Survey teams, coastguards and fire services need to watch a stretch of ground for hours without a crew in the air. They want a fixed-wing unmanned aircraft with a petrol engine that carries a day and thermal camera, flies a planned route and returns to a rough grass strip. Where there is no strip, it leaves from the catapult that these users already own.

Two people bring it in a van and put it together with hand tools. It stands in full sun, with skins up to 40 K above the air, flies through light rain, and gets petrol and oil on it. If the engine or the radio link fails over people, it must come down slowly and need no runway.

The product is middle-priced. Some aircraft will be lost in service, so cost matters, but not ahead of a safe flight. Processes and suppliers are open.

| Target or limit | Value |
|---|---|
| Yearly volume | 15 |
| Take-off mass | 50 kg at most |
| Payload, camera included | 7 kg |
| Time in the air with that payload | 4 h at least |
| Span, length, height when assembled | 4.2, 3.25, 1.15 m at most |
| Longest piece when packed | 2.1 m at most |
| Ground clearance at take-off and landing, wheels and legs apart | 200 mm at least |
| Stall speed at full mass | 23 m/s at most |
| Highest speed with full control | 47 m/s |
| Loads at full mass | pull-up 4 g, landing 3 g, catapult 9 g |
| Camera's view | all round, from 10° below the horizon to straight down |
| Catapult | two hooks, 224 mm apart, pull forward from under the body |

# The design

**1. Loads and wing area first**
- Pull-up: 50 × 9.81 × 4 / 2 = 981 N a side. A 4 kg wing half relieves 157 N, which leaves about 820 N, taken 700 mm from the root.
- Landing: 50 × 9.81 × 3 / 2 = 736 N; I use 740 N on a wheel.
- Catapult: 50 × 9.81 × 9 / 2 = 2,207 N; I use 2,270 N a hook.
- A 3.8 m span gives about 1.18 m². With flaps and an assumed lift coefficient of 1.6, stall is √(981 / (1.225 × 1.18 × 1.6)) = 20.6 m/s. At 3.0 m span and the same mean chord it would be 23.2 m/s, too fast.

**2. A propeller that leaves the nose to the sensors**
A nose engine puts propeller and exhaust ahead of the camera and the air-data probe. So the 70 cm³ twin pushes from high on the firewall, and one low boom passes under its 600 mm propeller with about 30 mm to spare. Twin booms would load the wings with the tail's forces. An 800 mm propeller with the same gap would stand 1.22 m high, over the limit.

**3. A tail that clears the grass**
Two fins do the work of three. Hung downward, their tips would be 41 mm above the ground and scrape after 1.4° of rotation, so the V stands upright. A milled yoke takes both fin spars: 125 N × 300 mm / 178 mm³ = 211 MPa in 7075 tube. At the boom's root, 198 N × 1,308 mm / 2,945 mm³ gives 88 MPa.

**4. A camera that hides for landing**
Fixed in its working position, the camera ball would hang 134 mm above the ground. It therefore rides a 120 mm lift behind two doors. A self-locking screw holds it without current. At the rated 200 N and 30% efficiency the screw needs 200 × 2 / (2π × 0.3) = 212 N mm; the motor is rated at 550 at standstill and gives less at speed. The payload weighs 69 N. The lift runs only while both doors report open.

**5. Wings that come off**
A one-piece wing breaks the packing limit. Each half slides 300 mm onto a bent 7075 tube of 35 × 4 mm, ground to 34.8 mm for a 34.9 mm bore. At 4 g it sees 820 × 725 / 2,638 = 225 MPa. A 25 × 2 mm tube would see 770 MPa and yield. A pin 95 mm behind the tube stops twist.

The spar is a routed 7075 channel. Its 35 mm deep neck passes through a closed window in the joiner rib, so metal holds it both up and down: 820 × 404 / 2,107 = 157 MPa. Local peaks near 310 MPa are an estimate to be tested.

**6. Skins without hand lay-up**
Laminate skins would be lighter but take hours of hand work each. I form PPSU sheet, which petrol does not crack as it does polycarbonate, and bond it to foam cores in wings and fins. Core windows are at most 34 mm wide, except near the tips, so the 1.1 mm wing skin buckles at 3.6 × 2,400 × (1.1 / 34)² = 9 MPa. Pull-up and sun together are estimated at 7.8 MPa. Over the joiner's sleeve the gap is 38.3 mm, which buckles at 7.1 MPa. The stress there and near the tips must be worked out before release, and the gaps backed with foam if it is too high.

**7. Point loads kept out of the plastic pod**
Plywood frames, longerons and tank bearers form a slotted skeleton. A 14 mm hardened steel pin meets the catapult hooks: 2,270 × 58 / 269 = 489 MPa. Aluminium plates spread its push into bearers and keel.

**8. Wheels for grass**
One 7075 arch, 15 mm thick, is the main spring. It needs no pivots or dampers. Through its bolt holes it sees 740 × 452 / 2,355 = 142 MPa. A carbon arch would save about 1.5 kg at a higher price.

The nose wheel trails on a fork with a damped gas spring. Steering is estimated to need 5.7 N m on the take-off run. The servo gives 4.5 N m through a 1.5:1 linkage, so 6.75 N m at peak and 2.85 N m lasting. The need is twice the lasting torque, so how long it acts is still to be worked out; if it is more than brief, a stronger servo must go in.

**9. Down without an engine**
A spring launcher throws a parachute through the top hatch, and its bridle holds the wing joiner. Four nylon M2 screws keep the hatch on with about 370 N; the launcher pushes with 600 N. The hatch's front edge stands 18 mm proud, so the airflow peels it away.

**10. Fuel near the balance point**
The 11.5-litre tank is centred 915 mm behind the nose, and the balance point is at about 964 mm, so burning fuel shifts it little. Three steel plates, 1.4 kg, trim the aircraft when only a light camera is aboard. A fourth, 0.26 kg under the battery tray, stays in: without it the control surfaces' balance plates would move the balance point 4.5 mm aft.

**11. Torque at the hinges, at 47 m/s and full travel**

| Joint | Needs | Servo, lasting / peak |
|---|---|---|
| Flap | 1.0 N m | 1.1 / 3.2 |
| Aileron | 0.9 N m | 0.75 / 2.2 |
| Ruddervator | 0.65 N m | 0.75 / 2.2 |
| Belly door, broadside | about 1.5 N m | 0.75 / 2.2 |

Ailerons and doors use peak torque only briefly. Each surface turns on three pin hinges.

Without balances, an aileron would weigh an estimated 2,600 g mm behind its hinge and a ruddervator 1,450, about a fifth more with glue and paint, and could flutter. So 6 mm steel plates reach 76 mm forward under the skins: two on an aileron, one on a ruddervator. Each weighs 55 g and gives about 1,900 g mm, and is ground until the surface hangs level. Once its bond has set it is pulled with 50 N, ten times its load at 9 g.

**12. Two batteries, one loom**
Servos and tip lights run from a 7.4 V pack, the rest from 14.8 V; the parachute's release has both. A 150 W generator charges both. Leads to engine and tail follow the left wall; the fuel lines lie on the right. Plugs part at wing roots and boom. The turret's cables have slack for its stroke.

**Making, at 15 aircraft a year**
- Formed PPSU: pod, hatch, wing and fin skins. The shapes have draft, and openings are routed.
- Nylon powder printing: doors, fairings, covers and carriage. These need no tools; hollow pieces need powder exits.
- Laser cutting: plywood frames, flat aluminium and the steel balance plates, with tabs that locate themselves.
- Milling and turning: yoke, centre ribs, fork, leg, hubs and axles.
- Routing: foam cores, spars, and the flat skins of the control surfaces.
- Rotomoulding: the tank.
- Bought: engine, propeller, tapered carbon tube, servos, gas spring, bearings, tyres, camera gimbal, parachute and electronics.

**Assembly**
1. Bond the centre frames; fit lift and tank; add nose and tail frames.
2. Fit turret, nose gear, batteries and avionics.
3. Lay in the seam strips and close the pod shells round the skeleton.
4. Bolt on main gear, engine and pylon; fit parachute and hatch.
5. Bolt on the wing centre, slide on the wings, screw down the saddle.
6. Plug in and slide home the boom; fit the propeller.

Batteries come out behind the nose cone. The tank stays in for life; its hose joints are reached under the saddle.

**Check against the brief**

| Target | Verdict |
|---|---|
| 15 a year | Not shown yet: one forming tool a skin and otherwise little tooling suit it, but the hours of work on each aircraft must be added up |
| 50 kg with 7 kg payload | Met only with about 9.5 litres of fuel, and only by estimate until the first aircraft is weighed. I budgeted 34 kg empty; the pieces add up to an estimated 38.4 kg with trim plates. A full tank leaves about 5.5 kg of payload |
| 4 h | To be tested; 7 kg of fuel at an assumed 1.5 kg/h gives 4.7 h |
| Span, length, height | Met: 3.80, 2.92, 1.02 m |
| Packed length | Met: 1.85 m, a wing with its pin |
| Clearance | Met when level at rest: 232 mm under the fuel vent with the main spring unloaded, an estimated 226 mm at full mass. Not shown in a 3 g landing: the spring gives an estimated 20 mm in all, which leaves 212 mm before the tyres give. Their squash must be measured, and the vent cut shorter if it takes too much. Nose up, the tail drops below 200 mm from about 9°, and from about 8° with the spring pressed that far, so the steepest landing attitude must be worked out and kept under that |
| Stall | To be tested; 20.6 m/s worked out |
| 47 m/s | Not met yet: torque suffices, and ailerons and ruddervators are balanced about their hinges, but flutter is not worked out. Full rudder twists the boom an estimated 3.5°. Before the first flight, flutter must be worked out with the balance plates, the stiffness of wings and boom, and the play of the servos. That sum holds up the release, and any stiffening that it asks for is not in the model yet |
| 4 g, 3 g, 9 g | The metal sections above stay below yield: an estimated 310 MPa at worst against about 500 in 7075, and 489 against about 900 in the hardened pin. Fatigue is not worked out yet; the whole load paths are to be tested. Skin buckling has the least margin, and over the joiner's sleeve none is shown |
| Camera's view | Missed in part: the nose gear hides roughly 10° ahead and the main gear some of the view aft. To the sides, the open doors clear both lenses from about 7° below the horizon, but a wide picture may still show their edges. Question to the buyer: is the hidden part acceptable if the route keeps the target to one side? A retracting gear would clear the view, but adds mass, cost and parts that can fail |
| Catapult hooks | Met: the pin reaches 34 mm past the middle of each hook; its taper there is under 4°, too flat for a hook to slide off |
| Slow descent | To be tested; the parachute is rated for 50 kg |
| Sun, rain, petrol | Sun is in the skin figure; sealing is to be tested, and so are the glued joints in petrol and oil |
| Hand tools | Met: screws and nuts at every field joint |
| Middle price | Not costed; bought parts, material and hours must be priced before release |

design.py (build123d, millimetres) builds the pieces and their assembly, and ends with product, the parts list, where each made piece names the folder of its shop programs. Its other words: bodies: what moves as one, the first standing still; joins: how the copies of a body hold; joints: a tree, each at 0 in the pose drawn; stops: copies that meet at the end of a range; loops: pins that close a linkage; couples: gears, screws, belts and cables; rolls: how it runs on the floor; cables: drawn only; order: each copy with the way it comes from, and how far; show: about six seconds of the product at work; along: threaded on before the wire is fixed; yearly: how many are made in a year; spec: the ratings, loads, sizes and flows of such a product; drives: what moves each axis; tools: tool points with their payload; balances: it walks, flies, swims or balances. Part 1 of 6:

FILE: design.py
"""Fixed-wing observation UAV: pod, high wing, pusher engine, low boom and V-tail, on three wheels.

x runs along the span (the left wing is at +x), y aft from the nose, z up from the floor.
"""

import math
from collections import defaultdict, namedtuple
from functools import cache

from build123d import *


GLUE = 0.15  # bond line
SEAM = 1.2  # gap round hatches and doors
BUTT = 0.09  # formed shells stop this short of their seams
LEAD_IN = 0.4
SLIDE = 0.1  # play of the ground tubes in their honed bores, at the wing and boom joints
STRETCH = 0.025  # caps and grommets grip by this share of their size
TYRE_STRETCH = 0.08  # so that the tyres still grip their rims at take-off speed
CLEAR = {2: 2.4, 2.2: 2.6, 2.9: 3.3, 3: 3.4, 4: 4.5, 5: 5.5, 6: 6.6, 8: 9, 10: 10.5}  # clearance holes by screw size
PILOT = {2.2: 1.7, 2.9: 2.3}  # pilot holes of tapping screws
PLY, THICK_PLY, THIN_PLY, RIB_PLY = 6, 9, 4, 3

# y, half width, top, bottom, height of the widest line
POD = [(0, 0, 364, 364, 364), (4, 16, 384, 347, 364), (15, 31, 405, 331, 366), (53, 58, 443, 310, 372), (130, 92, 492, 289, 384), (250, 127, 544, 275, 402),
       (400, 152, 590, 275, 422), (600, 165, 624, 281, 440), (780, 165, 635, 285, 448), (1000, 156, 618, 288, 452), (1150, 140, 608, 291, 455),
       (1300, 110, 604, 298, 460), (1380, 89, 602, 311, 465), (1440, 64, 598, 340, 470)]
# y, half width, bottom, height of its rounded corner, fullness; behind the main gear it runs out into the boom's fairing
KEEL = [(0, 4, 366, 20, 2), (53, 20, 335, 25, 2), (130, 40, 300, 30, 2.2), (250, 62, 268, 40, 2.4), (400, 88, 257, 45, 2.8), (600, 100, 256, 45, 3), (950, 98, 256, 45, 3),
        (1080, 88, 256, 45, 3), (1140, 64, 257, 45, 2.6), (1200, 47, 263, 45, 2.2), (1300, 44, 275, 45, 2.1), (1440, 43, 291, 45, 2.1)]
POD_FULLNESS = [(0, 2.1), (500, 2.6), (1440, 2.6)]
KEEL_BLEND = 80  # the higher, the tighter the fillet between keel and belly
KEEL_FILLER = 0.4  # more room for the adhesive in the keel's corners
POD_DRAFT = (1.5, 3)  # at the upper and the lower seam
POD_STATIONS = [36, 53, 70, 95, 130, 160, 190, 250, 300, 350, 400, 465, 530, 600, 650, 710, 773, 820, 870, 915, 960, 1000, 1050, 1088, 1110, 1132, 1155, 1185, 1221, 1270, 1320, 1365, 1395, 1420, 1438]
KEEL_LINE = [(0, -64), (250, -63), (400, -58), (600, -55.6), (1020, -55.3), (1080, -56.5), (1140, -64.5), (1200, -70), (1300, -69), (1380, -63), (1440, -52)]  # y, and the angle at which the keel leaves the belly
# a section's points: angles above the widest line, then shares of the way down to the keel's line, and on to the bottom
POD_POINTS = ((90, 82, 70, 56, 42, 28, 14, 0), (0.25, 0.48, 0.66, 0.79, 0.87, 0.93, 0.97, 1), (0.05, 0.11, 0.19, 0.29, 0.41, 0.55, 0.7, 0.85, 1))
POD_WALL = 1.8
# Strips lap both seams from inside, wherever no opening or lip does: y limits, and 1 at the crown or -1 in the keel
SEAM_STRIPS = {"Front crown strip": (78, 215, 1), "Middle crown strip": (594, 816, 1), "Rear crown strip": (1040, 1221, 1),
               "Chin strip": (78, 256, -1), "Front keel strip": (290, 542, -1), "Middle keel strip": (754, 1048, -1), "Rear keel strip": (1128, 1410, -1)}
STRIP_LAP, STRIP_THICK, STRIP_NOTCH = 18, 1.2, 17  # on each shell; they are notched round the holes beside the seams
POD_FRONT, POD_REAR = 70, 1420
NOSE_STATIONS = [1.5, 4, 9, 16, 26, 39, 53, POD_FRONT]
NOSE_WALL, NOSE_SPIGOT, NOSE_BOSS = 2.5, 6, 16
CONE_SCREW_AT, CONE_BRACKET, CONE_BRACKET_EAR = (61, 365), (53, 90, 14), 40  # y and z; front, rear and height; x. With the cone off the batteries slide out
CONE_STOP = (35, 379, 385)  # half width and z limits of the bar ahead of the batteries
TRIM_RADIUS, SLOT_RADIUS, WIDE_TRIM_RADIUS = 3.1, 4.2, 5.5
HATCH_CORNER, HATCH_SLOPE, HATCH_LENGTH = (245, 456), 12.6, 362  # y and z of its lower front corner
HATCH_FLARE = (18, 85)  # its front edge stands this proud at the crown, and runs out over this length: once it is free, the slipstream peels it off
HATCH_DAM = (8, 2, 0.5)  # a wall on the front lips shuts the gap under the flare: its distance from the edge, its thickness and the room for the seal
HATCH_SCREW_Y, HATCH_SCREW_Z, HATCH_CROWN = (45, 315), 8, 0.1  # the formed skin stands this proud under a head
SHEAR_SCREW = (2, 6)  # four nylon screws hold the hatch with 370 N, and the launcher shears them with 600 N
HATCH_RAIL = (14, 6, 32, 6)  # half height, thickness, width and thickness of its ledge
HATCH_RAIL_Y = (12, 348)
HATCH_LIP = (11, 5)  # half width and thickness; lips and rails frame the opening, and a silicone bead on them seals the hatch
TETHER_Y, POSTS_AT, EYE_POST = 24, [(609, 549), (1240, 571)], (8, 13, 7, 11)  # screwed eyes for the tether (along the hatch) and the leads (y and z); foot, height, bore and ring
STATIC_AT, STATIC_PORT, STATIC_JOIN_AT = (655, 494), (9, 0.8, 5), (78, 425)  # y and z, on both sides; flange, its thickness and shank; x and z on the bay frame
CHARGE_AT, CHARGE_SOCKET = (690, 420), (15, 5, 12, 12)  # y and z, on the left side; diameter, length, thread and stud
DRAIN, DRAIN_X, DRAIN_Y = 8, 10, (515, 1036, 1140)  # in the keel, on both sides
INLET, INLET_X, INLET_Y = 16, 14, (142, 168)  # cooling air enters under the chin
BRIDLE_SLOT = (576, 648, 596, 605)  # y and z limits; open to the hatch, so that the bridle pulls free
WING_OPENING = [(818, 613), (1038, 595)]  # y and z of its two ends
FIREWALL_NOTCH = (1404, 577)  # y and z
SERVICE_OPENING, SERVICE_RADIUS = (1222, 1300, 1365), 10.5  # y along its sill: under the pylon, it leads to the rear bay
RADOME_Y, RADOME, RADOME_Z = 700, (34, 74, 27), 627  # half axes
GPS, GPS_LEAD = (36, 9), (10, 6)  # antenna under the radome; x and size of the hole for its lead
SWITCH_HOLE, SWITCH_AT = 6.5, (680, 462)  # y and z, on the right side

# ---- Frames: y of the front faces
FRAMES = NOSE_FRAME, GEAR_FRAME, BAY_FRAME, FRONT_FRAME, REAR_FRAME, SPRING_FRAME, BOOM_FRAME = 190, 350, 530, 770, 1044, 1126, 1215
FIREWALL_PLY, FIREWALL_HOLES = THICK_PLY, [(10, 745), (-43, 480), (-10, 745)]  # x and z, for the generator's cable, the fuel line and the crank sensor's lead
Grommet = namedtuple("Grommet", "bore hole wall")
FIREWALL_GROMMET, LOOM_GROMMET, RIB_GROMMET, GROMMET_LIP = Grommet(6, 12, FIREWALL_PLY), Grommet(22, 26, PLY), Grommet(10, 14, 4), (1, 3)  # the lip's height and thickness
FIREWALL = POD_REAR - FIREWALL_PLY
HEAT_SHIELD, HEAT_SHIELD_FOOT = 0.5, 455
CHEEK_Z, CHEEK_RIDGE = (555, 738), [(1236, 590), (1398, 738)]  # two cheeks brace the firewall's tower against the boom frame
CHEEK_TABS, CHEEK_WINDOW = [(561, 583), (645, 672)], [(1294, 587), (1380, 587), (1380, 666)]  # z limits at the front and at the rear
LONGERON_Z, LONGERON_WIDTH = 445, 18
TAB = 40  # width of the tabs on decks and floors
TAB_PITCH = 80
LOOM, WING_LOOM = (110, 478), (0, 572)  # x and z of the holes for the loom on either side, and for the wings' leads
BEARER_X, BEARER_TOP, BEARER_TAB = 48, 322, (285, 310)
CATAPULT_PIN, CATAPULT_TIP, CATAPULT_AT, CATAPULT_WINDOW = (14, 292), (9, 40), (793, 275), ((-9, 9), (-8, 9))
LAUNCH_PLATE = (116, 3, 263.5, 302)  # length, thickness and z limits: it leads the pin's push into bearer and keel

# ---- Fuel
TANK, TANK_Y, TANK_RADIUS, TANK_WALL, TANK_NECK, TANK_NECK_HEIGHT = (250, 240, 224), 915, 45, 3, 24, 12
TANK_PLUG, TANK_PLUG_FLANGE = (25.5, 19), 30  # the stopper as its screw swells it
TANK_PIPES = (7.5, -7.5)  # y of feed and vent
STRAP, STRAP_PITCH, STRAP_Z = (20, 1.2), 130, 311
FILLER = (18, 10, 10, 24)  # diameter, length, thread and stud
VENT_AT, VENT_CLIP, VENT_END = (-DRAIN_X, 286), (5.2, 14, 10, 8), 232  # x and z; bore, width, height and the bore's distance from the rear frame; it ends clear of the keel
HEADER_AT, FILTER_AT, FILLER_AT = (-45, 470), (-43, 524), (-42, 435)  # x and z

# ---- Equipment
BATTERY, BATTERY_X, BATTERY_Y, BATTERY_STRAP_Y = (43, 140, 48), 23.5, 84, 150
BATTERY_TRAY_Z, BATTERY_TRAY, BATTERY_STOP = 372, (112, 75), (90, 8)  # width and front edge
# With the light turret three weights bring the centre of mass to a third of the mean chord; with the full payload they come out
TRIM_WEIGHT, TRIM_WEIGHTS, TRIM_Y, TRIM_SCREW_X, TEE_NUT = (100, 100, 6), 3, 283, 40, (6.4, 15, 1.2)  # the nut's barrel, flange and its thickness
NOSE_WEIGHT, NOSE_WEIGHT_Y = (100, 42, 8), 115  # it stays in, and makes good the control surfaces' balance weights
FLOOR_Z, FLOOR_WIDTH = 335, 212
TRAY, TRAY_Y, TRAY_MOUNTS = (210, 144, 3), 437, (184, 120)
ISOLATOR = (15, 15, 4, 10)  # diameter, height, thread, stud
Unit = namedtuple("Unit", "length width height")  # a box with a screwed ear at each end of its length
EAR, EAR_THICK = 9, 2
AUTOPILOT, RADIO, VIDEO = Unit(56, 50, 30), Unit(52, 44, 18), Unit(40, 30, 16)
REGULATOR, IGNITION, HEADER, FILTER = Unit(100, 60, 26), Unit(64, 44, 22), Unit(60, 96, 50), Unit(20, 36, 20)
AUTOPILOT_AT, RADIO_AT, VIDEO_AT = (-14, 40), (-56, -30), (-68, 36)  # on the tray
REGULATOR_Z, IGNITION_AT = 440, (0, 648)  # the ignition lies under the pylon
POWER_BOARD, POWER_BOARD_AT, SERVO_BOARD, SERVO_BOARD_AT = (104, 72), (28, -31), (58, 56), (56, 39)
BOARD_THICK, BOARD_CORNER, BOARD_HOLE, BOARD_EDGE, STANDOFF = 1.6, 2, 3.2, 4.5, 8
POWER_PLUGS = {"battery": (-35, -29), "charger": (-19, -29), "radio": (-37, 30), "video": (-27, 30), "turret": (-17, 30), "autopilot": (0, 30), "switch": (23, 30), "ignition": (33, 30), "lift": (45.5, 8),
               "parachute": (37, -24)}
SERVO_PLUGS = {"battery": (-8, -22), "charger": (10, -22.5), "autopilot": (-24, 0), "left wing": (22, -9), "right wing": (22, 9), "tail": (6, 22),
               **{name: (-11, 7.3 * k - 11.5) for k, name in enumerate(("steering", "throttle", "left door", "right door", "parachute"))}}
PLUG_HEIGHT = 8
ANTENNA, ANTENNA_AT = (10, 58, 6, 12), [(-45, 400), (45, 470)]
CHUTE, CHUTE_Y, CHUTE_DEPTH, CHUTE_EAR = (150, 236, 118), 146, 60, 14  # in the hatch's frame
CHUTE_FLOOR_Y, CHUTE_FLOOR_SCREW_Y = (12, 300), (70, 250)

# ---- Wing and fins, each in its own frame: x outward, y aft of the hinge line, z up from the chord
# rows: x, leading edge, thickness. nose: radius of the control surfaces' nose at root and tip. chord, edge: their chord and trailing edge, in nose radii
Panel = namedtuple("Panel", "rows span wall camber hinge_z nose chord edge tilt overhang web web_thick")
WING = Panel(rows=((0, -320, 57), (400, -306, 55), (800, -278, 51), (1200, -222, 42), (1500, -156, 31), (1700, -92, 22), (1790, -58, 16)),
             span=1702, wall=1.1, camber=0.032, hinge_z=4, nose=(11.5, 7), chord=7.2, edge=0.16, tilt=3.5, overhang=6, web=13, web_thick=PLY)
FIN = Panel(rows=((0, -135, 23), (330, -119, 21), (520, -98, 17), (645, -74, 12.5), (680, -50, 8)),
            span=645, wall=0.9, camber=0, hinge_z=0, nose=(6.3, 4.4), chord=9.2, edge=0.26, tilt=5.4, overhang=4, web=8, web_thick=4)
FOIL_DRAFT, SKIN_STATIONS = 3, 34
WING_ROOT, DIHEDRAL, INCIDENCE = (100, 1120, 604), 2.4, 5.2
INNER_RIB = 4  # the two ribs that lead the spar's load into the joiner are of aluminium
WING_RIBS = [(0, INNER_RIB), (294, INNER_RIB), (1686, PLY)]  # x and thickness
SPAR_Y, SPAR_THICK, SPAR_WEB = (-160, -50), 12, 1.5
SPAR_CAPS = [(0, 3), (296, 4.5), (900, 2.2), (1700, 2)]  # x and thickness
SPAR_NECK, NECK_CAPS, NECK_RELIEF = (-7, 28), (4, 8), 4  # z limits through the joiner rib; the caps at the root and at that rib; the corners of the rib's window
SPAR_BLEND, SPAR_RAMP, SPAR_CORNER = 40, (8, 64, 100), 5.2  # the neck ends on this radius; past the rib: its end, the full depth, and the end of the thick caps
SPAR_TENON, INNER_RIB_HOLES = (0, 24), [(16, -232, 8), (18, -50, 8)]  # z limits in the root rib; diameter, y and z of lightening holes
JOINER, JOINER_AT, JOINER_REACH, JOINER_BEND = (35, 4), (-195, 11), 300, 1200
JOINER_FIT, JOINER_GROUND = 34.9, 58  # the bore that it slides in, and where its ground legs begin
SLEEVE = (38, 1.8, 305)  # before honing
WING_PIN_AT, WING_PIN, WING_PIN_FLATS = (-100, 11), (10, 16, 8), 14  # shank, collar and thread
WING_LEAD_Y, LEAD_HOLE = (-134, -34), 12  # at root and tip
ROOT_FILLET = 60
FLAP, AILERON, RUDDERVATOR = (62, 900), (904, 1700), (2, 643)
TIP_POD_X, TIP_POD, TIP_WALL = 1784, (17, -72, 76), 1.6  # radius, nose, tail
PITOT_X, PITOT_Z, PITOT, PITOT_REACH = 782, -5.2, (5, 1, 150), 112
PITOT_SOCKET = (10, 10, PITOT[2] - PITOT_REACH)  # diameter, length ahead of and behind the leading edge
BARB = (3.2, 8, 2)  # for hose of 2.5 bore: diameter, length and collar
PITOT_NOTCH = 32
PROBE_CAP, PROBE_CAP_DEPTH, PROBE_CAP_TAB = (9, 18), 14, (12, 20, 2)
STREAMER = (28, 255, 1)
NOSE_PROBE = (18, 4, 8, 8, 20, 12)  # collar and its length, body and its length, tube's length, spigot's length
CENTRE_RIB_X, CENTRE_RIB = -33, 16  # in the dihedral's frame
CENTRE_RIB_BASE, CENTRE_RIB_Z = (-298, -86), (-32, -18)
CENTRE_TOWERS = [(-243, -166, 43), (-113, -86, 34)]  # front, rear and top
CENTRE_RIB_HOLES = [(20, -224, 4), (18, -186, -8)]  # diameter, y and z: they lighten it
WING_BOLT_Y, SADDLE_SCREW_Y = (-285, -125), (-232, -99)
WING_RAIL = (20, 12)
SADDLE_HALF, SADDLE_WALL, SADDLE_RAMP, SADDLE_FOOT = 97, 2.2, 24, 560
SADDLE_SEAM = 1112  # the saddle is longer than the printer, so its tail is a piece of its own
SADDLE_EDGE = 1.2  # where its tail runs out on the pod
SADDLE_SEATS, SADDLE_THREAD = (13, 5), 11  # under the screws' heads, and in the centre ribs
SADDLE_SLOT = (56, 905, 18, 52)  # x, y, width and length of the bridle's slots
FIN_ROOT, FIN_ANGLE, FIN_STUB = (0, 2800, 484), 37.5, 48
FIN_RIBS = [(0, PLY), (294, RIB_PLY), (632, RIB_PLY)]
FIN_SPAR, FIN_SPAR_Y, FIN_SPAR_X, FIN_SCREW_X = (15, 1.5), -80, (-36, 300), -29  # the screw sits where the moment has run out
FIN_FIT, FIN_PLAY = 14.8, 0.04  # the reamed socket, and the play of the spar's ground end
YOKE_ARM, YOKE_HUB, YOKE_THICK = 20, 31, 22
FIN_PIN, FIN_PIN_Y, FIN_LEAD = (4, 24), -28, (-56, 7)
FIN_TIP = 679
# The cores back the skins and their leading-edge seams. Windows lighten them; the 34 mm of wing skin over a window buckle at 9 MPa,
# and a pull-up of 4 g with 40 K of sun gives 7.8
CORE_WINDOW, CORE_WEB = (100, 34, 6.2), 6  # a window's most length and width, and its corners
CORE_SETBACK, CORE_NOSE, CORE_DUCT = 5, 22, 9  # the solid nose's start and end behind the leading edge; the room behind the leads
HOSE_WAY, HOSE_TROUGH, PITOT_ROOM = (36, 5), (10.4, 1.5), ((-44, 12), (38.2, 72))  # behind the leading edge, and z; width and floor; x and y limits from the pitot's root
SERVO_ROOM = (31, 2, 0.6)  # inboard of a servo's frame, round it, and over the servo
# x limits; the front and rear edge by their y at root and tip, without a front the leading edge; the stretches with windows, each with their distance from the front
Core = namedtuple("Core", "panel xs front rear runs")
SPAR_FACE, WING_DUCT = tuple(y - SPAR_THICK / 2 - GLUE for y in SPAR_Y), tuple(y + CORE_DUCT for y in WING_LEAD_Y)
WING_WEB_FACE, FIN_WEB_FACE = ((-panel.web - panel.web_thick - GLUE,) * 2 for panel in (WING, FIN))
ROOT_NOSE_CORE = Core(WING, (8, 290), None, SPAR_FACE, ((8, 290, CORE_NOSE),))
ROOT_REAR_CORE = Core(WING, (22, 290), WING_DUCT, WING_WEB_FACE, ((22, 290, CORE_WEB),))
NOSE_CORE = Core(WING, (306, 1685), None, SPAR_FACE, ((306, 738, CORE_NOSE), (732, 800, 78), (794, 1685, CORE_NOSE)))
REAR_CORE = Core(WING, (302, 1560), WING_DUCT, WING_WEB_FACE, ((302, 380, CORE_WEB), (493, 955, CORE_WEB), (1063, 1560, CORE_WEB)))
FIN_NOSE_CORE = Core(FIN, (7, 293), None, (FIN_SPAR_Y - FIN_SPAR[0] / 2 - GLUE,) * 2, ((7, 293, 14),))
FIN_REAR_CORE = Core(FIN, (7, 293), (FIN_LEAD[0] + 5,) * 2, FIN_WEB_FACE, ((7, 293, CORE_WEB),))
FIN_OUTER_CORE = Core(FIN, (298, 631), None, FIN_WEB_FACE, ((438, 631, 14),))
# A control surface is a sandwich: two flat laminate skins on a foam wedge and a round-nosed spruce spar that takes the hinges.
SURFACE_SKIN, SURFACE_INSET, SURFACE_SPAR, SURFACE_TAIL = 0.5, 0.6, 14, 1.5  # the skin, and with its bond line; the spar's rear face; the wedge's thin edge

# ---- Servos and linkages
# case length and width, length over the ears, pitch of the ear holes along and across, case above and below the ears, axis from the near end, arm's plane and length
Servo = namedtuple("Servo", "length width ears pitch across up down axis plane arm")
STANDARD = Servo(40.4, 20, 54.5, 49.5, 10, 10, 26.7, 10.1, 16, 28)
SLIM = Servo(35.5, 15, 48, 43, 0, 9, 23.5, 8, 14, 22)
STRONG = Servo(40.4, 20, 54.5, 49.5, 10, 10, 28, 10.1, 16, 28)
SERVO_SAVER = (17, 9)  # the sprung hub of the steering servo's arm
SERVO_EAR, SERVO_SPLINE, SERVO_POST = 2.5, 6, 8.5
ARM_THICK, ARM_EYE, LINK_PIN = 2, 7, 3
CLEVIS, CLEVIS_SLOT, CLEVIS_THREAD, PUSHROD = (6, 8, 20), (2.3, 9), 2.5, 36  # height, width and reach; width and depth of the slot
# x of the arm, y of the servo's axis, height of the blister, the arm's angle aft of straight down; tab: start behind the hinge, length and depth of the horn's tab
Bay = namedtuple("Bay", "panel servo x y rise rake surface tab")
FLAP_BAY = Bay(WING, STANDARD, 470, -65, 0, 22, FLAP, (10, 34, 6.5))
AILERON_BAY = Bay(WING, SLIM, 1040, -62, 0, 0, AILERON, (6, 28, 6))
FIN_BAY = Bay(FIN, SLIM, 415, -57, 5, 0, RUDDERVATOR, (2, 20, 4))
FIN_FRAME_THICK = 5
COVER_THICK, COVER_LAP, BAY_RIM = 2.2, (9, 2), (14, 4)  # along the span and along the chord
HINGE_PLACES = (0.07, 0.54, 0.93)  # along each surface
HINGE_STEM, HINGE_KNUCKLE, HINGE_REACH, HINGE_SLOT = 3.2, (5, 4.6), (24, 18), (6, 3.2)
HINGE_HOLE, CORE_STEM_HOLE, HINGE_SPARE = 3.4, 5, 2  # and how far they go past the stem
# Balance weights reach forward under the skin, and clear it at full travel: (y, z) from the hinge line on the surface's underside
BALANCE = [(0, 0), (0, -4), (-76, -36), (-76, -54), (-42, -41), (-38, -28), (8, -9), (18, 0)]
BALANCE_THICK, BALANCE_TAB = 6, (4, 10, 4)  # the tab is given like a horn's
BALANCE_XS = {AILERON_BAY: (1200, 1500), FIN_BAY: (500,)}

# ---- Boom, along its own axis from the firewall: a tapered carbon tube, with an aluminium tube bonded into each end
BOOM_ROOT, BOOM_SLOPE = (0, POD_REAR, 331), 6.3
BOOM_SHELL, BOOM_RADII, BOOM_WALL, BOOM_BOND = (5, 1205), (37.5, 17.5), 2, 0.2
BOOM_SOCKET, BOOM_SOCKET_AT, BOOM_FIT = (60, 3), (-212, 4), 54.8  # the tubes as bought, and the honed bore
BOOM_TUBE, BOOM_TUBE_AT = (55, 1.5), (-200, 130)
TAIL_TUBE, TAIL_TUBE_AT = (25, 2), (1165, 1317)
BOOM_RINGS, BOOM_RING = (6, 121), 8
BOOM_PLUG, BOOM_PLUG_THREAD = (20, 12), 11  # length and bore
BOOM_BOLT_AT, BOOM_BOLT_DROOP, BOOM_BOLT_ACCESS = -186, 50, 12  # the two screws come from below
TAIL_PLUG_AT = -199  # it stands out of the boom's end
JUNCTION_END, JUNCTION_SWELL, JUNCTION_POCKETS = 1470, 19, [((-123, -95), 6), ((-66, -35), 7), ((-22, 12), 3.5)]  # y limits and half height

# ---- Landing gear
MAIN_AXLE_Y, MAIN_TYRE, NOSE_TYRE = 1088, (155, 40), (110, 34)
SPRING_THICK, SPRING_WIDTH, SPRING_TOP = 15, (76, 70), 270
SPRING_SEAT, SPRING_BENDS, SPRING_FLAT, SPRING_FOOT = 70, [(850, 17), (300, 21), (85, 52)], 16, 38  # half the flat middle; mean radius and angle
SPRING_TOE, SPRING_STOCK = 30, 0.3  # the radius of its ends' corners, and what is ground off its edges
SPRING_BOLTS = (60, 36)
GEAR_MOUNT, GEAR_MOUNT_SCREWS, GEAR_OPENING_Z = (112, 58, 10, 6), (25, 42), 278.5  # length, height, floor and wall; x and height
BEARING = (10, 15.1, 26, 8)  # 6000: bore, inner ring, outside, width
BEARING_SEAT = BEARING[2] - 0.01  # M7
HUB_WIDTH, HUB_FLANGE = 32, 3
Hub = namedtuple("Hub", "rim boss dish depth holes hole")
MAIN_HUB, NOSE_HUB = Hub(84, 34, 76, 11, 6, 15), Hub(58, 32, 52, 6, 6, 7)
AXLE_COLLAR, AXLE_FLATS, AXLE_STUD, AXLE_END, AXLE_RELIEF = (21, 8), 19, 30, 12, (6.2, 2)
NOSE_AXLE_Y, RAKE = 304, 7.5
# in the leg's frame: z up the leg from the fork's pivot, y aft
LEG, LEG_SPIGOT, LEG_TOP = 18, (14, 4), 212  # the spigot's diameter and lower end
KNUCKLE, KNUCKLE_Y, KNUCKLE_Z = 22, (-23, 12), (-9, 24)
FORK_PIVOT_Y, FORK_LENGTH, FORK_ANGLE, FORK_WIDTH, FORK_EYE = -14, 108, 47.6, 49.8, 9
FORK_SLOTS = [(22.4, 34), (38, 49)]  # width, and end from the pivot: for knuckle and wheel
FORK_TRAVEL = 23
STRUT_Y, STRUT_LENGTH, STRUT_STROKE = 23, 105, 15
STRUT_TUBE, STRUT_ROD, STRUT_EYE = (15, 14, 62), 6, (12, 6)
STRUT_BUFFER = (11, 8, 3)  # diameter, length, and the last of the stroke that it takes
PIVOT = 6
COLLAR, COLLAR_EARS = (28, 16), 15.8
LEG_SLEEVE, LEG_SLEEVE_TOP, LEG_FLANGE, LEG_FLANGE_CIRCLE = 26, 198, (52, 6), 40
LEG_BUSH = (LEG, 20, 17, 26)  # bore, outside, length, flange
DECK_Z, DECK = 185, (176, 4)
STEERING_X, STEERING_HUB, STEERING_LEVER = 62, (28, 12), 42
LEG_PIN = 4

# ---- Engine: its origin is the crank's axis on the rear face of its plate
CRANK_Z, ENGINE_MOUNT, ENGINE_MOUNTS = 718, (20, 15, 6, 18), (66, 60)
ENGINE_PLATE, ENGINE_PLATE_ARM, ENGINE_BOLTS = (90, 80, 5), (40, 166), 30
ENGINE_Y = POD_REAR + ENGINE_MOUNT[1] + ENGINE_PLATE[2]
CRANKCASE, CRANK_NOSE, CRANK = (58, 95), (38, 136), 15
CYLINDER_Y, CYLINDER_OFFSET, CYLINDER, FINS, FIN_COUNT = 50, 6, (44, 116), (70, 46, 6), 11
PLUG_CAP = (18, 148)
MUFFLER_AT, MUFFLER, STACK = (68, 66), (44, -36, -100), (26, -228)
CARB, CARB_Y, AIR_FILTER, FUEL_INLET = (34, -26, -78), 42, (38, -135), (-12, 21, -70)
THROTTLE_Z, THROTTLE_LINK, THROTTLE_TRAVEL = -58, 62, 75
GENERATOR = (84, 100, 139)
CRANK_SENSOR, LEAD_NOTCH = ((-16, -8), (84, 96.5), (22, 41)), (17, 28)  # it faces a magnet in the rotor's rim; half width and foot of the plate's notch
PROP_HUB, PROP_Y, PROP_THICK, PROP_PILOT, PROP_CIRCLE, PROP_WASHER = 46, 190, 28, 10, 30, 5
PROP_PITCH, PROP_BLADES, PROP_ANGLE = 380, 3, -24  # the pitch, for 47 m/s at 7,600 rpm
BLADE = [(16, 26, 19), (45, 34, 15), (85, 50, 10), (130, 56, 8), (185, 52, 6), (240, 39, 4), (280, 24, 2.6), (299, 9, 1.4)]  # radius, chord, thickness
PYLON_HALF, PYLON_WALL, PYLON_TOP, PYLON_RADIUS = 50, 2, 760, 12
# y, half width, height of the ridge, radius of the shoulders: a hump whose front sweeps down in an S onto the saddle's tail
PYLON = [(1135, 14, 611, 12), (1160, 31, 625, 24), (1190, 44, 638, 30), (1222, PYLON_HALF, 651, 32), (1260, PYLON_HALF, 669, 32), (1300, PYLON_HALF, 695, 30),
         (1340, PYLON_HALF, 727, 27), (1370, PYLON_HALF, 749, 22), (1392, PYLON_HALF, 758, 16), (1410, PYLON_HALF, PYLON_TOP, PYLON_RADIUS), (1425, PYLON_HALF, PYLON_TOP, PYLON_RADIUS)]
PYLON_STATIONS, PYLON_HOLLOW = [1135, 1147, 1160, 1175, 1190, 1206, 1222, 1240, 1260, 1280, 1300, 1320, 1340, 1355, 1370, 1382, 1392, 1401, 1410, 1417, 1425], 1160  # it is hollow from here aft
PYLON_SCREWS = [(1285, 615), (1390, 712)]  # y and z
PYLON_LUG = (30, 1398, 14, 14)  # x, y, diameter and height

# ---- Turret bay
DOOR_Y, DOOR_TOP, DOOR_WALL = (544, 752), 297, 2
DOOR_SWELL = [(544, 0), (590, 3), (640, 8), (680, 13), (705, 15), (722, 13), (734, 5), (744, 0), (752, 0)]  # y, and how far the doors swell below the keel
DOOR_SWELL_HALF, DOOR_STATIONS = 97, [544, 566, 590, 615, 640, 660, 680, 694, 705, 714, 722, 728, 734, 739, 744, 748, 752]
DOOR_HINGE, DOOR_BARREL, DOOR_PIN, DOOR_LUG, DOOR_LUG_Y = (89.5, 285), 7, (3, 24), 8, (570, 738)  # the hinge lies inside the skin
DOOR_LIP, DOOR_NECK = 13.5, (15, 5)  # the door's upper edge swings inward on this radius, and the lugs reach round it: their clear radius and depth
DOOR_RAIL = (86, 110, 300, 316)  # x and z limits
DOOR_LINK, DOOR_TRAVEL = 65, 85
OUTLET, OUTLET_Y = (6, 46, 6), (712, 722, 732)  # x limits and width: the cooling air leaves at the back of the swelling
TURRET_Y, TURRET_Z, TURRET_BALL, TURRET_YOKE, TURRET_BASE = 648, 312, (58, 42), (62, 69), (96, 30)
TURRET_MOUNT_CIRCLE, CAMERA_TILT = 76, (-30, 120)  # down from level: it looks above the horizon and past straight down
LIFT_Y, LIFT_TRAVEL = 742, 120
LIFT_FRAME, LIFT_BOLTS = (112, 54, 2.5), (70, 120)  # width, flange, thickness
GUIDE, GUIDE_PITCH, GUIDE_BUSH = 8, 84, (8, 10, 10, 15)
CARRIAGE, CARRIAGE_BOSS, CARRIAGE_NUT_Z = 7, (19, 44), 30
STEPPER = (42.3, 48, 31, 22, 150)  # NEMA 17: side, length, hole pitch, pilot, screw's length
LEAD_NUT = (22, 3.5, 10.2, 15, 16)  # Tr8 x 2: flange and its thickness, barrel, length, hole circle
LIFT_WINDOW, GUIDE_THREAD = ((-24, 24), (-48, 48), 12), 10
HOME_X, HOME_SWITCH, MAGNET, CARRIAGE_REAR = 33, (14, 10, 10), (4, 2), 13
CAMERA_WINDOWS, CAMERA_FACE = [(-17, 0), (17, 0)], (28, 46)  # diameter, and distance ahead of the ball's centre
PLUG, HOSE_COUPLER = (12, 34), (6, 24)  # at the wing and boom joints

# ---- Standard parts, by thread
PITCH = {2: 0.4, 2.5: 0.45, 3: 0.5, 4: 0.7, 5: 0.8, 6: 1, 8: 1.25, 10: 1.5}
CAP_HEAD = {3: (5.5, 2.5), 4: (7, 3), 5: (8.5, 4), 6: (10, 5), 8: (13, 6)}  # ISO 4762: diameter and key
BUTTON_HEAD = {2: (3.5, 1.3, 1.3), 3: (5.7, 1.65, 2), 4: (7.6, 2.2, 2.5), 5: (9.5, 2.75, 3)}  # ISO 7380: diameter, height and key
PAN_HEAD = {2.2: (4.2, 1.8), 2.9: (5.5, 2.4)}
INSERT = {2: (3, 4), 3: (4, 4)}  # heat-set: diameter and length
NUT = {3: (5.5, 2.4, 4), 4: (7, 3.2, 5), 5: (8, 4.7, 6.2), 6: (10, 5.2, 7), 8: (13, 6.8, 9.2), 10: (16, 8.4, 11.4)}  # across flats, height, height with nylon insert
WASHER = {4: (4.3, 9, 0.8), 5: (5.3, 10, 1), 6: (6.4, 12, 1.6), 8: (8.4, 16, 1.6), 10: (10.5, 20, 2)}  # ISO 7089
SHOULDER = {6: (5, 9.5, 10, 4.5, 3), 10: (8, 13, 16, 7, 5)}  # ISO 7379: thread and its length, head and its height, key


# ---------------------------------------------------------------- Geometry


def sin(degrees):
    return math.sin(math.radians(degrees))


def cos(degrees):
    return math.cos(math.radians(degrees))


def tan(degrees):
    return math.tan(math.radians(degrees))


def at(origin, z=(0, 0, 1), x=None):
    return Location(Plane(origin, x_dir=x, z_dir=z))


def spot(place, x=0, y=0, z=0):
    return (place * Pos(x, y, z)).position


def way(place, x, y, z):
    return spot(place, x, y, z) - spot(place)


def mirrored(v):
    return Vector(-v.X, v.Y, v.Z)


def across(place, flip="Y"):
    """The same place on the other side. The piece is symmetric along its own axis flip; for "X" it may be a mirrored piece."""
    x, z = mirrored(way(place, 1, 0, 0)), mirrored(way(place, 0, 0, 1))
    return at(mirrored(spot(place)), -z if flip == "Z" else z, -x if flip == "X" else x)


def pair(place, flip="Y"):
    return [place, across(place, flip)]


def corners(length, width):
    return [(x * length / 2, y * width / 2) for x in (1, -1) for y in (1, -1)]


def round_points(diameter, count, start=0):
    return [(diameter / 2 * cos(start + 360 * k / count), diameter / 2 * sin(start + 360 * k / count)) for k in range(count)]


def steps(first, last, count):
    return [first + (last - first) * k / count for k in range(count + 1)]


def block(xs, ys, zs):
    return Solid.make_box(xs[1] - xs[0], ys[1] - ys[0], zs[1] - zs[0], Plane((xs[0], ys[0], zs[0])))


def rod(diameter, start, end):
    start, end = Vector(start), Vector(end)
    return Solid.make_cylinder(diameter / 2, (end - start).length, Plane(start, z_dir=end - start))


def window(xs, ys, radius=0):
    face = Face.make_rect(xs[1] - xs[0], ys[1] - ys[0], Plane((sum(xs) / 2, sum(ys) / 2, 0)))
    return face.fillet_2d(radius, face.vertices()) if radius else face


def disc(diameter, x=0, y=0):
    return Face(Wire.make_circle(diameter / 2, Plane((x, y, 0))))


def closed(*runs):
    """A closed wire: each run of three points or more is a spline, and straight lines join the runs."""
    edges = []
    for run, after in zip(runs, (*runs[1:], runs[0])):
        run = [Vector(p) for p in run]
        if len(run) > 1:
            edges.append(Edge.make_spline(run, parameters=list(range(len(run)))) if len(run) > 2 else Edge.make_line(*run))
        if (run[-1] - Vector(after[0])).length > 1e-6:
            edges.append(Edge.make_line(run[-1], after[0]))
    return Wire(edges)


def flat(*runs):
    face = Face(closed(*runs))
    return face if face.normal_at().Z > 0 else -face


def polygon(points, radius=0, rounded=None):
    """The corners named in rounded, or else all, get the radius."""
    face = flat(*([p] for p in points))
    return face.fillet_2d(radius, [face.vertices().sort_by_distance(p)[0] for p in rounded or points]) if radius else face


def ellipsoid(centre, half_x, half_y, half_z):
    """Lofted along y, with a small flat at each end."""
    rings = [(half_y * cos(a), sin(a)) for a in steps(4, 176, 12)]
    return Solid.make_loft([Wire.make_ellipse(half_x * f, half_z * f, Plane(Vector(centre) + (0, y, 0), x_dir=(1, 0, 0), z_dir=(0, 1, 0))) for y, f in rings])


def fair(rows, station, scale_of=float):
    """A row between the given ones, on curves that pass through them and never overshoot."""
    places, here = [scale_of(r[0]) for r in rows], scale_of(station)
    k = max(i for i in range(len(rows) - 1) if i == 0 or places[i] <= here)
    step = places[k + 1] - places[k]
    t, row = (here - places[k]) / step, []
    for column in list(zip(*rows))[1:]:
        rates = [(b - a) / (v - u) for a, b, u, v in zip(column, column[1:], places, places[1:])]
        slopes = [rates[0], *(2 * p * q / (p + q) if p * q > 0 else 0 for p, q in zip(rates, rates[1:])), rates[-1]]
        row.append((1 + 2 * t) * (1 - t) ** 2 * column[k] + t * t * (3 - 2 * t) * column[k + 1] + step * t * (1 - t) * ((1 - t) * slopes[k] - t * slopes[k + 1]))
    return row


def solve(too_small, low, high):
    for _ in range(26):
        middle = (low + high) / 2
        low, high = (middle, high) if too_small(middle) else (low, middle)
    return middle


@cache
def pod_row(y):
    return (*fair(POD, y, math.sqrt), *fair(POD_FULLNESS, y), *fair(KEEL, y))


@cache
def pod_skin(y, angle):
    """A point of the left skin: a superellipse, blended with the keel. The angle runs from 90 at the top to -90 at the bottom."""
    half, top, bottom, mid, n, keel_half, keel_bottom, corner, keel_n = pod_row(y)
    high, draft = (top - mid, POD_DRAFT[0]) if angle > 0 else (mid - bottom, POD_DRAFT[1])
    c, s = abs(cos(angle)), abs(sin(angle))
    reach = (c ** n + s ** n) ** (-1 / n)
    if angle < 0 and y > POD_FRONT:
        keel = solve(lambda r: (r * c * half / keel_half) ** keel_n + (max(r * s * high - mid + keel_bottom + corner, 0) / corner) ** keel_n < 1, 0, 2)
        reach = (reach ** KEEL_BLEND + keel ** KEEL_BLEND) ** (1 / KEEL_BLEND)
    x = half * reach * c
    return Vector(x, y, mid + sin(angle) * (high * reach - x * tan(draft)))


@cache
def pod_point(y, angle, inset=0):
    """The same, inset square to the skin but kept in the plane at y."""
    point = pod_skin(y, angle)
    if inset:
        normal = pod_normal(y, angle)
        inward = Vector(normal.X if abs(angle) < 90 else 0, 0, normal.Z)
        point -= inward * (inset / inward.length ** 2)
    return point


def pod_normal(y, angle):
    return (pod_skin(y + 1, angle) - pod_skin(y - 1, angle)).cross(pod_skin(y, min(angle + 3, 90)) - pod_skin(y, max(angle - 3, -90))).normalized()


def pod_angle(y, z, inset=0):
    return solve(lambda a: pod_point(y, a, inset).Z < z, -90, 90)


def pod_x(y, z, inset=0):
    return pod_point(y, pod_angle(y, z, inset), inset).X


def pod_z(x, y):
    return pod_skin(y, solve(lambda a: pod_skin(y, a).X > abs(x), 0, 90)).Z


def roof_z(x, y):
    """Inside the shell."""
    return pod_point(y, solve(lambda a: pod_point(y, a, POD_WALL).X > x, 0, 90), POD_WALL).Z


def keel_z(x, y, inset=0):
    return pod_point(y, solve(lambda a: pod_point(y, a, inset).X < x, -90, 0), inset).Z


def pod_angles(y):
    (line,), (upper, belly, keel) = fair(KEEL_LINE, y), POD_POINTS
    return [*upper, *(line * share for share in belly), *(line - (90 + line) * share for share in keel)]


def pod_run(y, inset=0):
    return [pod_point(y, a, inset) for a in pod_angles(y)]


def whole_section(run):
    return closed(run, [mirrored(p) for p in run[::-1]])


@cache
def pod_half(inset=0):
    """The solid left half, which runs past both ends of the shell."""
    return Solid.make_loft([closed(pod_run(y, inset)) for y in POD_STATIONS])


@cache
def pod_whole(inset=0):
    return pod_half(inset).fuse(pod_half(inset).mirror(Plane.YZ))


def pod_inside(front, thick, more=0):
    """What fits inside the shell between a frame's two faces, as (x, z)."""
    faces, middle = (front, front + thick), pod_row(front)[3]
    inset = lambda angle: POD_WALL + BUTT + more + KEEL_FILLER * (angle < -30)
    run = [min((pod_point(y, a, inset(a)) for y in faces), key=lambda p: math.hypot(p.X, p.Z - middle)) for a in pod_angles(front + thick / 2)]
    run = [Vector(p.X, p.Z) for p in run]
    return flat(run, [mirrored(p) for p in run[::-1]])


def frame_outline(front):
    """Notched for the seam strips."""
    half = STRIP_LAP + 0.3
    return pod_inside(front, PLY) - (window((-half, half), (0, 700)) - pod_inside(front, PLY, STRIP_THICK + 0.5))


def longeron_x(y):
    return min(pod_x(y, z, POD_WALL + GLUE) for z in (LONGERON_Z, LONGERON_Z + PLY))


def nose_radius(panel, x):
    return panel.nose[0] + (panel.nose[1] - panel.nose[0]) * x / panel.span


def foil_skin(panel, x, s, side):
    """(y, z) of the skin at the share s of the way from the leading edge to the hinge; side is 1 above, -1 below."""
    lead, thick = fair(panel.rows, x)
    radius = nose_radius(panel, x)
    share = lead / (lead - panel.chord * radius)
    naca = lambda u: 5 * thick * (0.2969 * u ** 0.5 - 0.126 * u - 0.3516 * u ** 2 + 0.2843 * u ** 3 - 0.1015 * u ** 4)  # NACA four-digit thickness
    z = panel.hinge_z * s - panel.camber * lead * 4 * s * (1 - s) + side * (naca(s * share) + (radius - naca(share)) * s ** 3)
    return Vector((1 - s) * (lead + abs(z) * tan(FOIL_DRAFT)), z)


def foil_run(panel, x, side, inset, end):
    """(y, z) from the leading edge to y = end."""
    lead = fair(panel.rows, x)[0]
    run = [Vector(lead + inset, 0)]
    for u in steps(0, 1, 12)[1:]:
        s = (1 - end / lead) * u * u
        along = (foil_skin(panel, x, s * 1.01, side) - foil_skin(panel, x, s * 0.99, side)).normalized()
        run.append(foil_skin(panel, x, s, side) + Vector(along.Y, -along.X) * (side * inset))
    return [*run[:-1], Vector(end, run[-1].Y)]


def foil_z(panel, x, y, side, inset=0):
    return foil_run(panel, x, side, inset, y)[-1].Y


def spanwise(x, run):
    return [Vector(x, p.X, p.Y) for p in run]


def trailing_edge(panel, x):
    """(y, z) of its lower and upper corner."""
    radius = nose_radius(panel, x)
    return [Vector(panel.chord * radius, (rise - 1) * radius).rotate(Axis.Z, panel.tilt) + Vector(0, panel.hinge_z) for rise in (0, panel.edge)]


def box_section(panel, x, inset, end, placed=None):
    placed = x if placed is None else placed
    return closed(spanwise(placed, foil_run(panel, x, 1, inset, end)[::-1]), spanwise(placed, foil_run(panel, x, -1, inset, end)))


def full_section(panel, x, placed=None):
    placed = x if placed is None else placed
    upper, lower = (spanwise(placed, foil_run(panel, x, side, 0, 0)) for side in (1, -1))
    return closed(upper[::-1], lower, spanwise(placed, trailing_edge(panel, x)))


def spar_y(x):
    return SPAR_Y[0] + (SPAR_Y[1] - SPAR_Y[0]) * x / WING.span


def wing_lead(x):
    """(y, z) of the way for the leads, behind the spar."""
    y = WING_LEAD_Y[0] + (WING_LEAD_Y[1] - WING_LEAD_Y[0]) * x / WING.span
    return y, (foil_z(WING, x, y, 1) + foil_z(WING, x, y, -1)) / 2


def pitot_hose(x):
    """(y, z) of the hose's way, ahead of the spar."""
    return fair(WING.rows, x)[0] + HOSE_WAY[0], HOSE_WAY[1]


def boom_radius(s):
    return BOOM_RADII[0] + (BOOM_RADII[1] - BOOM_RADII[0]) * (s - BOOM_SHELL[0]) / (BOOM_SHELL[1] - BOOM_SHELL[0])


def spring_path():
    """The main spring's mean line from the middle outward: (x, z) and heading at both ends of each bend, and at the foot."""
    point, heading, path = Vector(SPRING_SEAT, SPRING_TOP - SPRING_THICK / 2), 0, []
    for k, (radius, angle) in enumerate(SPRING_BENDS):
        path.append((point, heading))
        point += Vector(sin(heading + angle) - sin(heading), cos(heading + angle) - cos(heading)) * radius
        heading += angle
        path.append((point, heading))
        point += Vector(cos(heading), -sin(heading)) * (SPRING_FLAT if k + 1 < len(SPRING_BENDS) else SPRING_FOOT)
    return [*path, (point, heading)]


# ---------------------------------------------------------------- Frames of reference

HATCH = Pos(0, *HATCH_CORNER) * Rot(HATCH_SLOPE, 0, 0)
CENTRE = Pos(WING_ROOT) * Rot(0, -DIHEDRAL, 0)  # the dihedral's frame
LEFT_WING = CENTRE * Rot(-INCIDENCE, 0, 0)
FIN_FRAMES = [Pos(FIN_ROOT) * Rot(0, -a, 0) * Pos(FIN_STUB, 0, 0) for a in (180 - FIN_ANGLE, FIN_ANGLE)]  # mirrored, they are the left and the right fin
BOOM = Pos(BOOM_ROOT) * Rot(BOOM_SLOPE, 0, 0)
BOOM_BOLT = BOOM * Pos(0, BOOM_BOLT_AT, 0) * Rot(0, 90 + BOOM_BOLT_DROOP, 0) * Pos(0, 0, BOOM_SOCKET[0] / 2)  # the left screw's seat
YOKE = Pos(FIN_ROOT) * Pos(0, FIN_SPAR_Y, 0) * Location(Plane.XZ)  # where the fins' spars meet
YOKE_AT = (FIN_ROOT[1] + FIN_SPAR_Y - POD_REAR) / cos(BOOM_SLOPE)  # along the boom
NOSE_AXLE = Vector(0, NOSE_AXLE_Y, NOSE_TYRE[0] / 2)
NOSE_LEG = Pos(NOSE_AXLE) * Rot(-RAKE, 0, 0) * Pos(0, -FORK_PIVOT_Y - FORK_LENGTH * cos(FORK_ANGLE), FORK_LENGTH * sin(FORK_ANGLE))
FORK = NOSE_LEG * at((0, FORK_PIVOT_Y, 0), (1, 0, 0), (0, cos(FORK_ANGLE), -sin(FORK_ANGLE)))  # x from pivot to axle
FORK_LUG = ((STRUT_Y - FORK_PIVOT_Y) * cos(FORK_ANGLE), (STRUT_Y - FORK_PIVOT_Y) * sin(FORK_ANGLE))
ENGINE = Pos(0, ENGINE_Y, CRANK_Z)
CAP_TAB = Pos(0, -1, 0) * Rot(INCIDENCE, 0, 0)  # on a probe cap: plumb under the wing
AFT = at((0, 0, 0), (0, 1, 0), (1, 0, 0))  # z points aft
FORWARD = Location(Plane.XZ)  # z points forward, y up
OUTWARD = Location(Plane.YZ)  # z points to +x, x aft, y up
DOWN = Rot(180, 0, 0)
LOW = (Align.CENTER, Align.CENTER, Align.MIN)
HIGH = (Align.CENTER, Align.CENTER, Align.MAX)

SPRING_X = spring_path()[-1][0].X  # the middle of its foot
COLLAR_TOP = STRUT_LENGTH + COLLAR[1] / 2
LEG_SLEEVE_FOOT = COLLAR_TOP + 1
DECK_TOP = DECK_Z + DECK[1]
STEERING_Z = DECK_TOP + STRONG.plane
STEERING_HUB_Z = LEG_SLEEVE_TOP + 1.2
LEG_PINS = [(LEG_SPIGOT[1] + KNUCKLE_Z[1]) / 2, STRUT_LENGTH, STEERING_HUB_Z + STEERING_HUB[1] / 2]
CARRIAGE_Z = TURRET_Z + TURRET_YOKE[1] + 1 + TURRET_BASE[1] + ISOLATOR[1]
LIFT_Z = (CARRIAGE_Z - 1 - LIFT_TRAVEL, CARRIAGE_Z + CARRIAGE_BOSS[1] + 1)  # the inner faces of the lift's frame
TRAY_Z = FLOOR_Z + THIN_PLY + ISOLATOR[1]
TANK_Z = BEARER_TOP + TANK[2] / 2
TANK_MOUTH = TANK[2] / 2 + TANK_NECK_HEIGHT  # above its centre
DOOR_ARM = 180 - DOOR_TRAVEL / 2  # the arms' direction with the left door shut, from +x toward +z
DOOR_HORN = (DOOR_HINGE[0] + SLIM.arm * cos(DOOR_ARM), DOOR_HINGE[1] + SLIM.arm * sin(DOOR_ARM))
DOOR_HORN_Y = BAY_FRAME + PLY + SLIM.plane
TOWER_HALF = PYLON_HALF - PYLON_WALL - 0.2  # the firewall, where it rises into the pylon
GUIDE_LENGTH = LIFT_Z[1] - LIFT_Z[0]
SPAR_SWEEP = math.degrees(math.atan((SPAR_Y[1] - SPAR_Y[0]) / WING.span))
SPAR_X = (6 * INNER_RIB, WING_RIBS[-1][0] - 0.6)  # where it is a channel
NECK_END, SPAR_FULL, THICK_CAPS_END = (WING_RIBS[1][0] + INNER_RIB / 2 + past for past in SPAR_RAMP)
BOOM_PLUG_RADIUS = BOOM_TUBE[0] / 2 - BOOM_TUBE[1] - 0.1
BEARING_SPACER = (BEARING[0] + 0.2, 14, HUB_WIDTH - 2 * BEARING[3])  # bore, outside, length

WHEEL_SPACER = (BEARING[0] + 0.2, 14, (FORK_SLOTS[1][0] - HUB_WIDTH) / 2 - 0.1)
STRUT_SPACER = (PIVOT + 0.2, 10, (FORK_SLOTS[0][0] - STRUT_EYE[1]) / 2 - 0.2)
STRUT_FLOOR = STRUT_TUBE[2] - 14 - STRUT_STROKE - STRUT_BUFFER[1] + STRUT_BUFFER[2]
COLLAR_SLOT = ((-STRUT_EYE[1] / 2 - 0.4, STRUT_EYE[1] / 2 + 0.4), (STRUT_Y - 8.5, 50))
STEERING_ARM_Z = STEERING_Z - ARM_THICK / 2 - STEERING_HUB_Z  # the blade's underside, above the hub's
STEERING_SERVO = Pos(STEERING_X, STEERING_LEVER - STRONG.arm) * Rot(0, 0, 90)  # on the deck, with its long end forward
THROTTLE_SERVO = Pos(0, THROTTLE_Z - THROTTLE_LINK) * Rot(0, 0, 90)  # as (x, z) on the engine plate, with its long end down


def on_centre(y, z):
    """(y, z) of the wing's frame in the dihedral's frame."""
    return tuple(Vector(y, z).rotate(Axis.Z, -INCIDENCE))[:2]


def deck_y(y):
    """Where the nose deck's middle plane meets the plane at y, in the leg's frame."""
    return (y - spot(NOSE_LEG, z=DECK_Z + DECK[1] / 2).Y) / cos(RAKE)


def sill_z(y):
    return HATCH_CORNER[1] + (y - HATCH_CORNER[0]) * tan(HATCH_SLOPE)


def sill_x(y, z, inset):
    """The shell's half width at (y, z) of the hatch's frame."""
    point = spot(HATCH, 0, y, z)
    return pod_x(point.Y, point.Z, inset)


def on_skin(y, z):
    """A place on the left skin, with its z pointing out and its x aft."""
    angle = pod_angle(y, z)
    normal = pod_normal(y, angle)
    return at(pod_skin(y, angle), normal, Vector(0, 1, 0) - normal * normal.Y)


def hatch_point(y, angle, inset=0):
    """The pod's skin where it crosses the plane at y of the hatch's frame, and in that frame."""
    local = lambda v: spot(HATCH.inverse(), *pod_point(v, angle, inset))
    point = local(solve(lambda v: local(v).Y < y, NOSE_FRAME, FRONT_FRAME))
    return Vector(point.X, y, point.Z)


@cache
def hatch_arch(y, inset=0, flared=True):
    """The left half of the hatch's section, from the crown to below the sill. The flare dies out above the rails."""
    proud, length = HATCH_FLARE
    foot = spot(HATCH, 0, y, -HATCH_RAIL[0])
    lowest, crown, run = pod_angle(foot.Y, foot.Z), hatch_point(y, 90).Z, []
    for angle in (90 - (90 - lowest) * share ** 1.3 for share in steps(0, 1, 14)):
        height = max(hatch_point(y, angle).Z - HATCH_RAIL[0], 0) / (crown - HATCH_RAIL[0])
        lift = flared * proud * max(1 - y / length, 0) ** 2 * sin(90 * height) ** 2
        run.append(hatch_point(y, angle, inset) + Vector(cos(angle), 0, sin(angle)) * lift)
    return run


def hatch_body(inset, over=0):
    """Solid, and drawn on by over at both ends."""
    ys = [*steps(-over, HATCH_FLARE[1], 5), *steps(HATCH_FLARE[1], HATCH_LENGTH + over, 9)[1:]]
    return Solid.make_loft([closed(hatch_arch(y, inset)[::-1], [mirrored(p) for p in hatch_arch(y, inset)]) for y in ys])


def tether_place():
    """On the hatch's crown."""
    ahead, here, behind = (hatch_arch(TETHER_Y + dy)[0] for dy in (-1, 0, 1))
    return HATCH * at(here, Vector(1, 0, 0).cross(behind - ahead), behind - ahead)


def hatch_screws():
    return [on_skin(*tuple(spot(HATCH, 0, y, HATCH_SCREW_Z))[1:]) for y in HATCH_SCREW_Y]


def chute_floor_screws():
    return [(sill_x(y, -HATCH_RAIL[0], POD_WALL) - HATCH_RAIL[2] + 7, y) for y in CHUTE_FLOOR_SCREW_Y]


def servo_holes(servo):
    middle = servo.axis - servo.length / 2
    return [(middle + end * servo.pitch / 2, y) for end in (1, -1) for y in sorted({servo.across / 2, -servo.across / 2})]


def servo_window(servo, play=0.3):
    return window((servo.axis - servo.length - play, servo.axis + play), (-servo.width / 2 - play, servo.width / 2 + play))


def bay_limits(bay, lap=(0, 0)):
    """The opening that servo and posts need, in the bay's frame, widened by lap."""
    servo = bay.servo
    return (-servo.plane - servo.down - 2 - lap[0], 7 + lap[0]), (-servo.axis - SERVO_POST - 0.5 - lap[1], servo.length - servo.axis + SERVO_POST + 0.5 + lap[1])


def bay_screws(bay):
    xs, ys = bay_limits(bay, (COVER_LAP[0] - 4, -5))
    return [(x, y) for x in xs for y in ys]


@cache
def bay_place(bay):
    """The underside of a servo's frame, which lies on the inside of the lower skin; the origin is under the arm's hub."""
    xs, ys = bay_limits(bay, BAY_RIM)
    skin = lambda x, y: foil_z(bay.panel, bay.x + x, bay.y + y, -1, bay.panel.wall + 0.03)
    slope = (skin(0, ys[1]) - skin(0, ys[0])) / (ys[1] - ys[0])
    return Pos(bay.x, bay.y, max(skin(x, y) - slope * y for x in xs for y in steps(*ys, 4))) * Rot(math.degrees(math.atan(slope)), 0, 0)


def bay_servo(bay):
    """The servo in the bay's frame: on its side, with its long end aft."""
    return at((-bay.servo.plane, 0, bay.servo.width / 2 - bay.rise), (1, 0, 0), (0, -1, 0))


def surface_place(panel):
    """A control surface is drawn with its flat underside on z = 0 and the panel's root at x = 0."""
    taper = math.degrees(math.atan((panel.nose[1] - panel.nose[0]) / panel.span))
    return Pos(0, 0, panel.hinge_z) * Rot(panel.tilt, 0, 0) * Rot(0, taper, 0) * Pos(0, 0, -panel.nose[0])


def hinge_xs(surface):
    return [round(surface[0] + share * (surface[1] - surface[0])) for share in HINGE_PLACES]


def pylon_section(y, inset):
    """Upright sides, down into the pod, and round shoulders."""
    half, top, radius = fair(PYLON, y)
    slope = (fair(PYLON, y + 1)[1] - fair(PYLON, y - 1)[1]) / 2
    half, top, radius = half - inset, top - inset * math.hypot(1, slope), radius - inset
    shoulders = [(half, top), (-half, top)]
    return Pos(0, y, 0) * FORWARD * polygon([(half, SADDLE_FOOT - inset), *shoulders, (-half, SADDLE_FOOT - inset)], radius, shoulders).outer_wire()


def saddle_tail_top(y):
    """The flat top of the saddle's tail."""
    hinge, edge = spot(LEFT_WING, z=foil_z(WING, 0, 0, 1)), spot(LEFT_WING, 0, *tuple(trailing_edge(WING, 0)[1])[:2])
    return hinge.Z + (edge.Z - hinge.Z) * (y - hinge.Y) / (edge.Y - hinge.Y)


# ---------------------------------------------------------------- Pod


def service_opening():
    """In side view: the cheeks and the tower rise through it, and the pylon stands on its sill."""
    sill = [(y, roof_z(TOWER_HALF + 0.3, y)) for y in SERVICE_OPENING]
    return polygon([*sill, FIREWALL_NOTCH, (POD_REAR + 30, FIREWALL_NOTCH[1]), (POD_REAR + 30, 680), (SERVICE_OPENING[0], 680)], SERVICE_RADIUS)


def shell_openings():
    """The openings of a pod half in side view, as (y, z)."""
    (front, _), (rear, _) = WING_OPENING
    return [Pos(HATCH_CORNER) * Rot(0, 0, HATCH_SLOPE) * window((0, HATCH_LENGTH), (0, 160), TRIM_RADIUS), window(DOOR_Y, (200, DOOR_TOP), TRIM_RADIUS),
            window((REAR_FRAME + PLY - 1, SPRING_FRAME + 1), (200, GEAR_OPENING_Z), WIDE_TRIM_RADIUS), service_opening(),
            polygon([*WING_OPENING, (rear, 680), (front, 680)], WIDE_TRIM_RADIUS)]


def shell_holes(right):
    """Diameter and place of the holes for fittings, drains and cooling air, as on the left half."""
    fittings = [(STATIC_PORT[2] + 0.2, STATIC_AT), *((CLEAR[4], p) for p in POSTS_AT), *[(CHARGE_SOCKET[2] + 0.2, CHARGE_AT)] * (not right)]
    keel = [*((DRAIN, DRAIN_X, y) for y in DRAIN_Y), *((INLET, INLET_X, y) for y in INLET_Y)]
    return [(d, on_skin(*p)) for d, p in fittings] + [(d, Pos(x, y, keel_z(x, y)) * DOWN) for d, x, y in keel]


def shell_slots():
    return [window(BRIDLE_SLOT[:2], BRIDLE_SLOT[2:], SLOT_RADIUS), Pos(CATAPULT_AT) * window(*CATAPULT_WINDOW, SLOT_RADIUS)]


def pod_shell(right):
    with BuildPart() as shell:
        add(pod_half())
        add(pod_half(POD_WALL), mode=Mode.SUBTRACT)
        add(block((BUTT, 200), (POD_FRONT + BUTT, POD_REAR), (0, 700)), mode=Mode.INTERSECT)
        for cut in [*shell_openings(), *shell_slots(), *[disc(SWITCH_HOLE, *SWITCH_AT)] * right]:
            extrude(Plane.YZ * cut, 200, dir=(1, 0, 0), mode=Mode.SUBTRACT)
        add(rod(LEG_SLEEVE + 1, spot(NOSE_LEG, z=COLLAR_TOP - 10), spot(NOSE_LEG, z=COLLAR_TOP + 30)), mode=Mode.SUBTRACT)
        add(rod(BOOM_BOLT_ACCESS, spot(BOOM_BOLT), spot(BOOM_BOLT, z=30)), mode=Mode.SUBTRACT)
        add([rod(d, spot(place, z=4), spot(place, z=-6)) for d, place in shell_holes(right)], mode=Mode.SUBTRACT)
        if not right:
            add(rod(GPS_LEAD[1], (GPS_LEAD[0], RADOME_Y, 600), (GPS_LEAD[0], RADOME_Y, 660)), mode=Mode.SUBTRACT)
    return shell.part


def make_left_pod_shell():
    return pod_shell(right=False)


def make_right_pod_shell():
    return mirror(pod_shell(right=True), Plane.YZ)


def strip_notches(name):
    """y of the holes beside the seam that a strip passes."""
    front, rear, side = SEAM_STRIPS[name]
    return [y for y in ([RADOME_Y] if side > 0 else [*DRAIN_Y, *INLET_Y]) if front < y < rear]
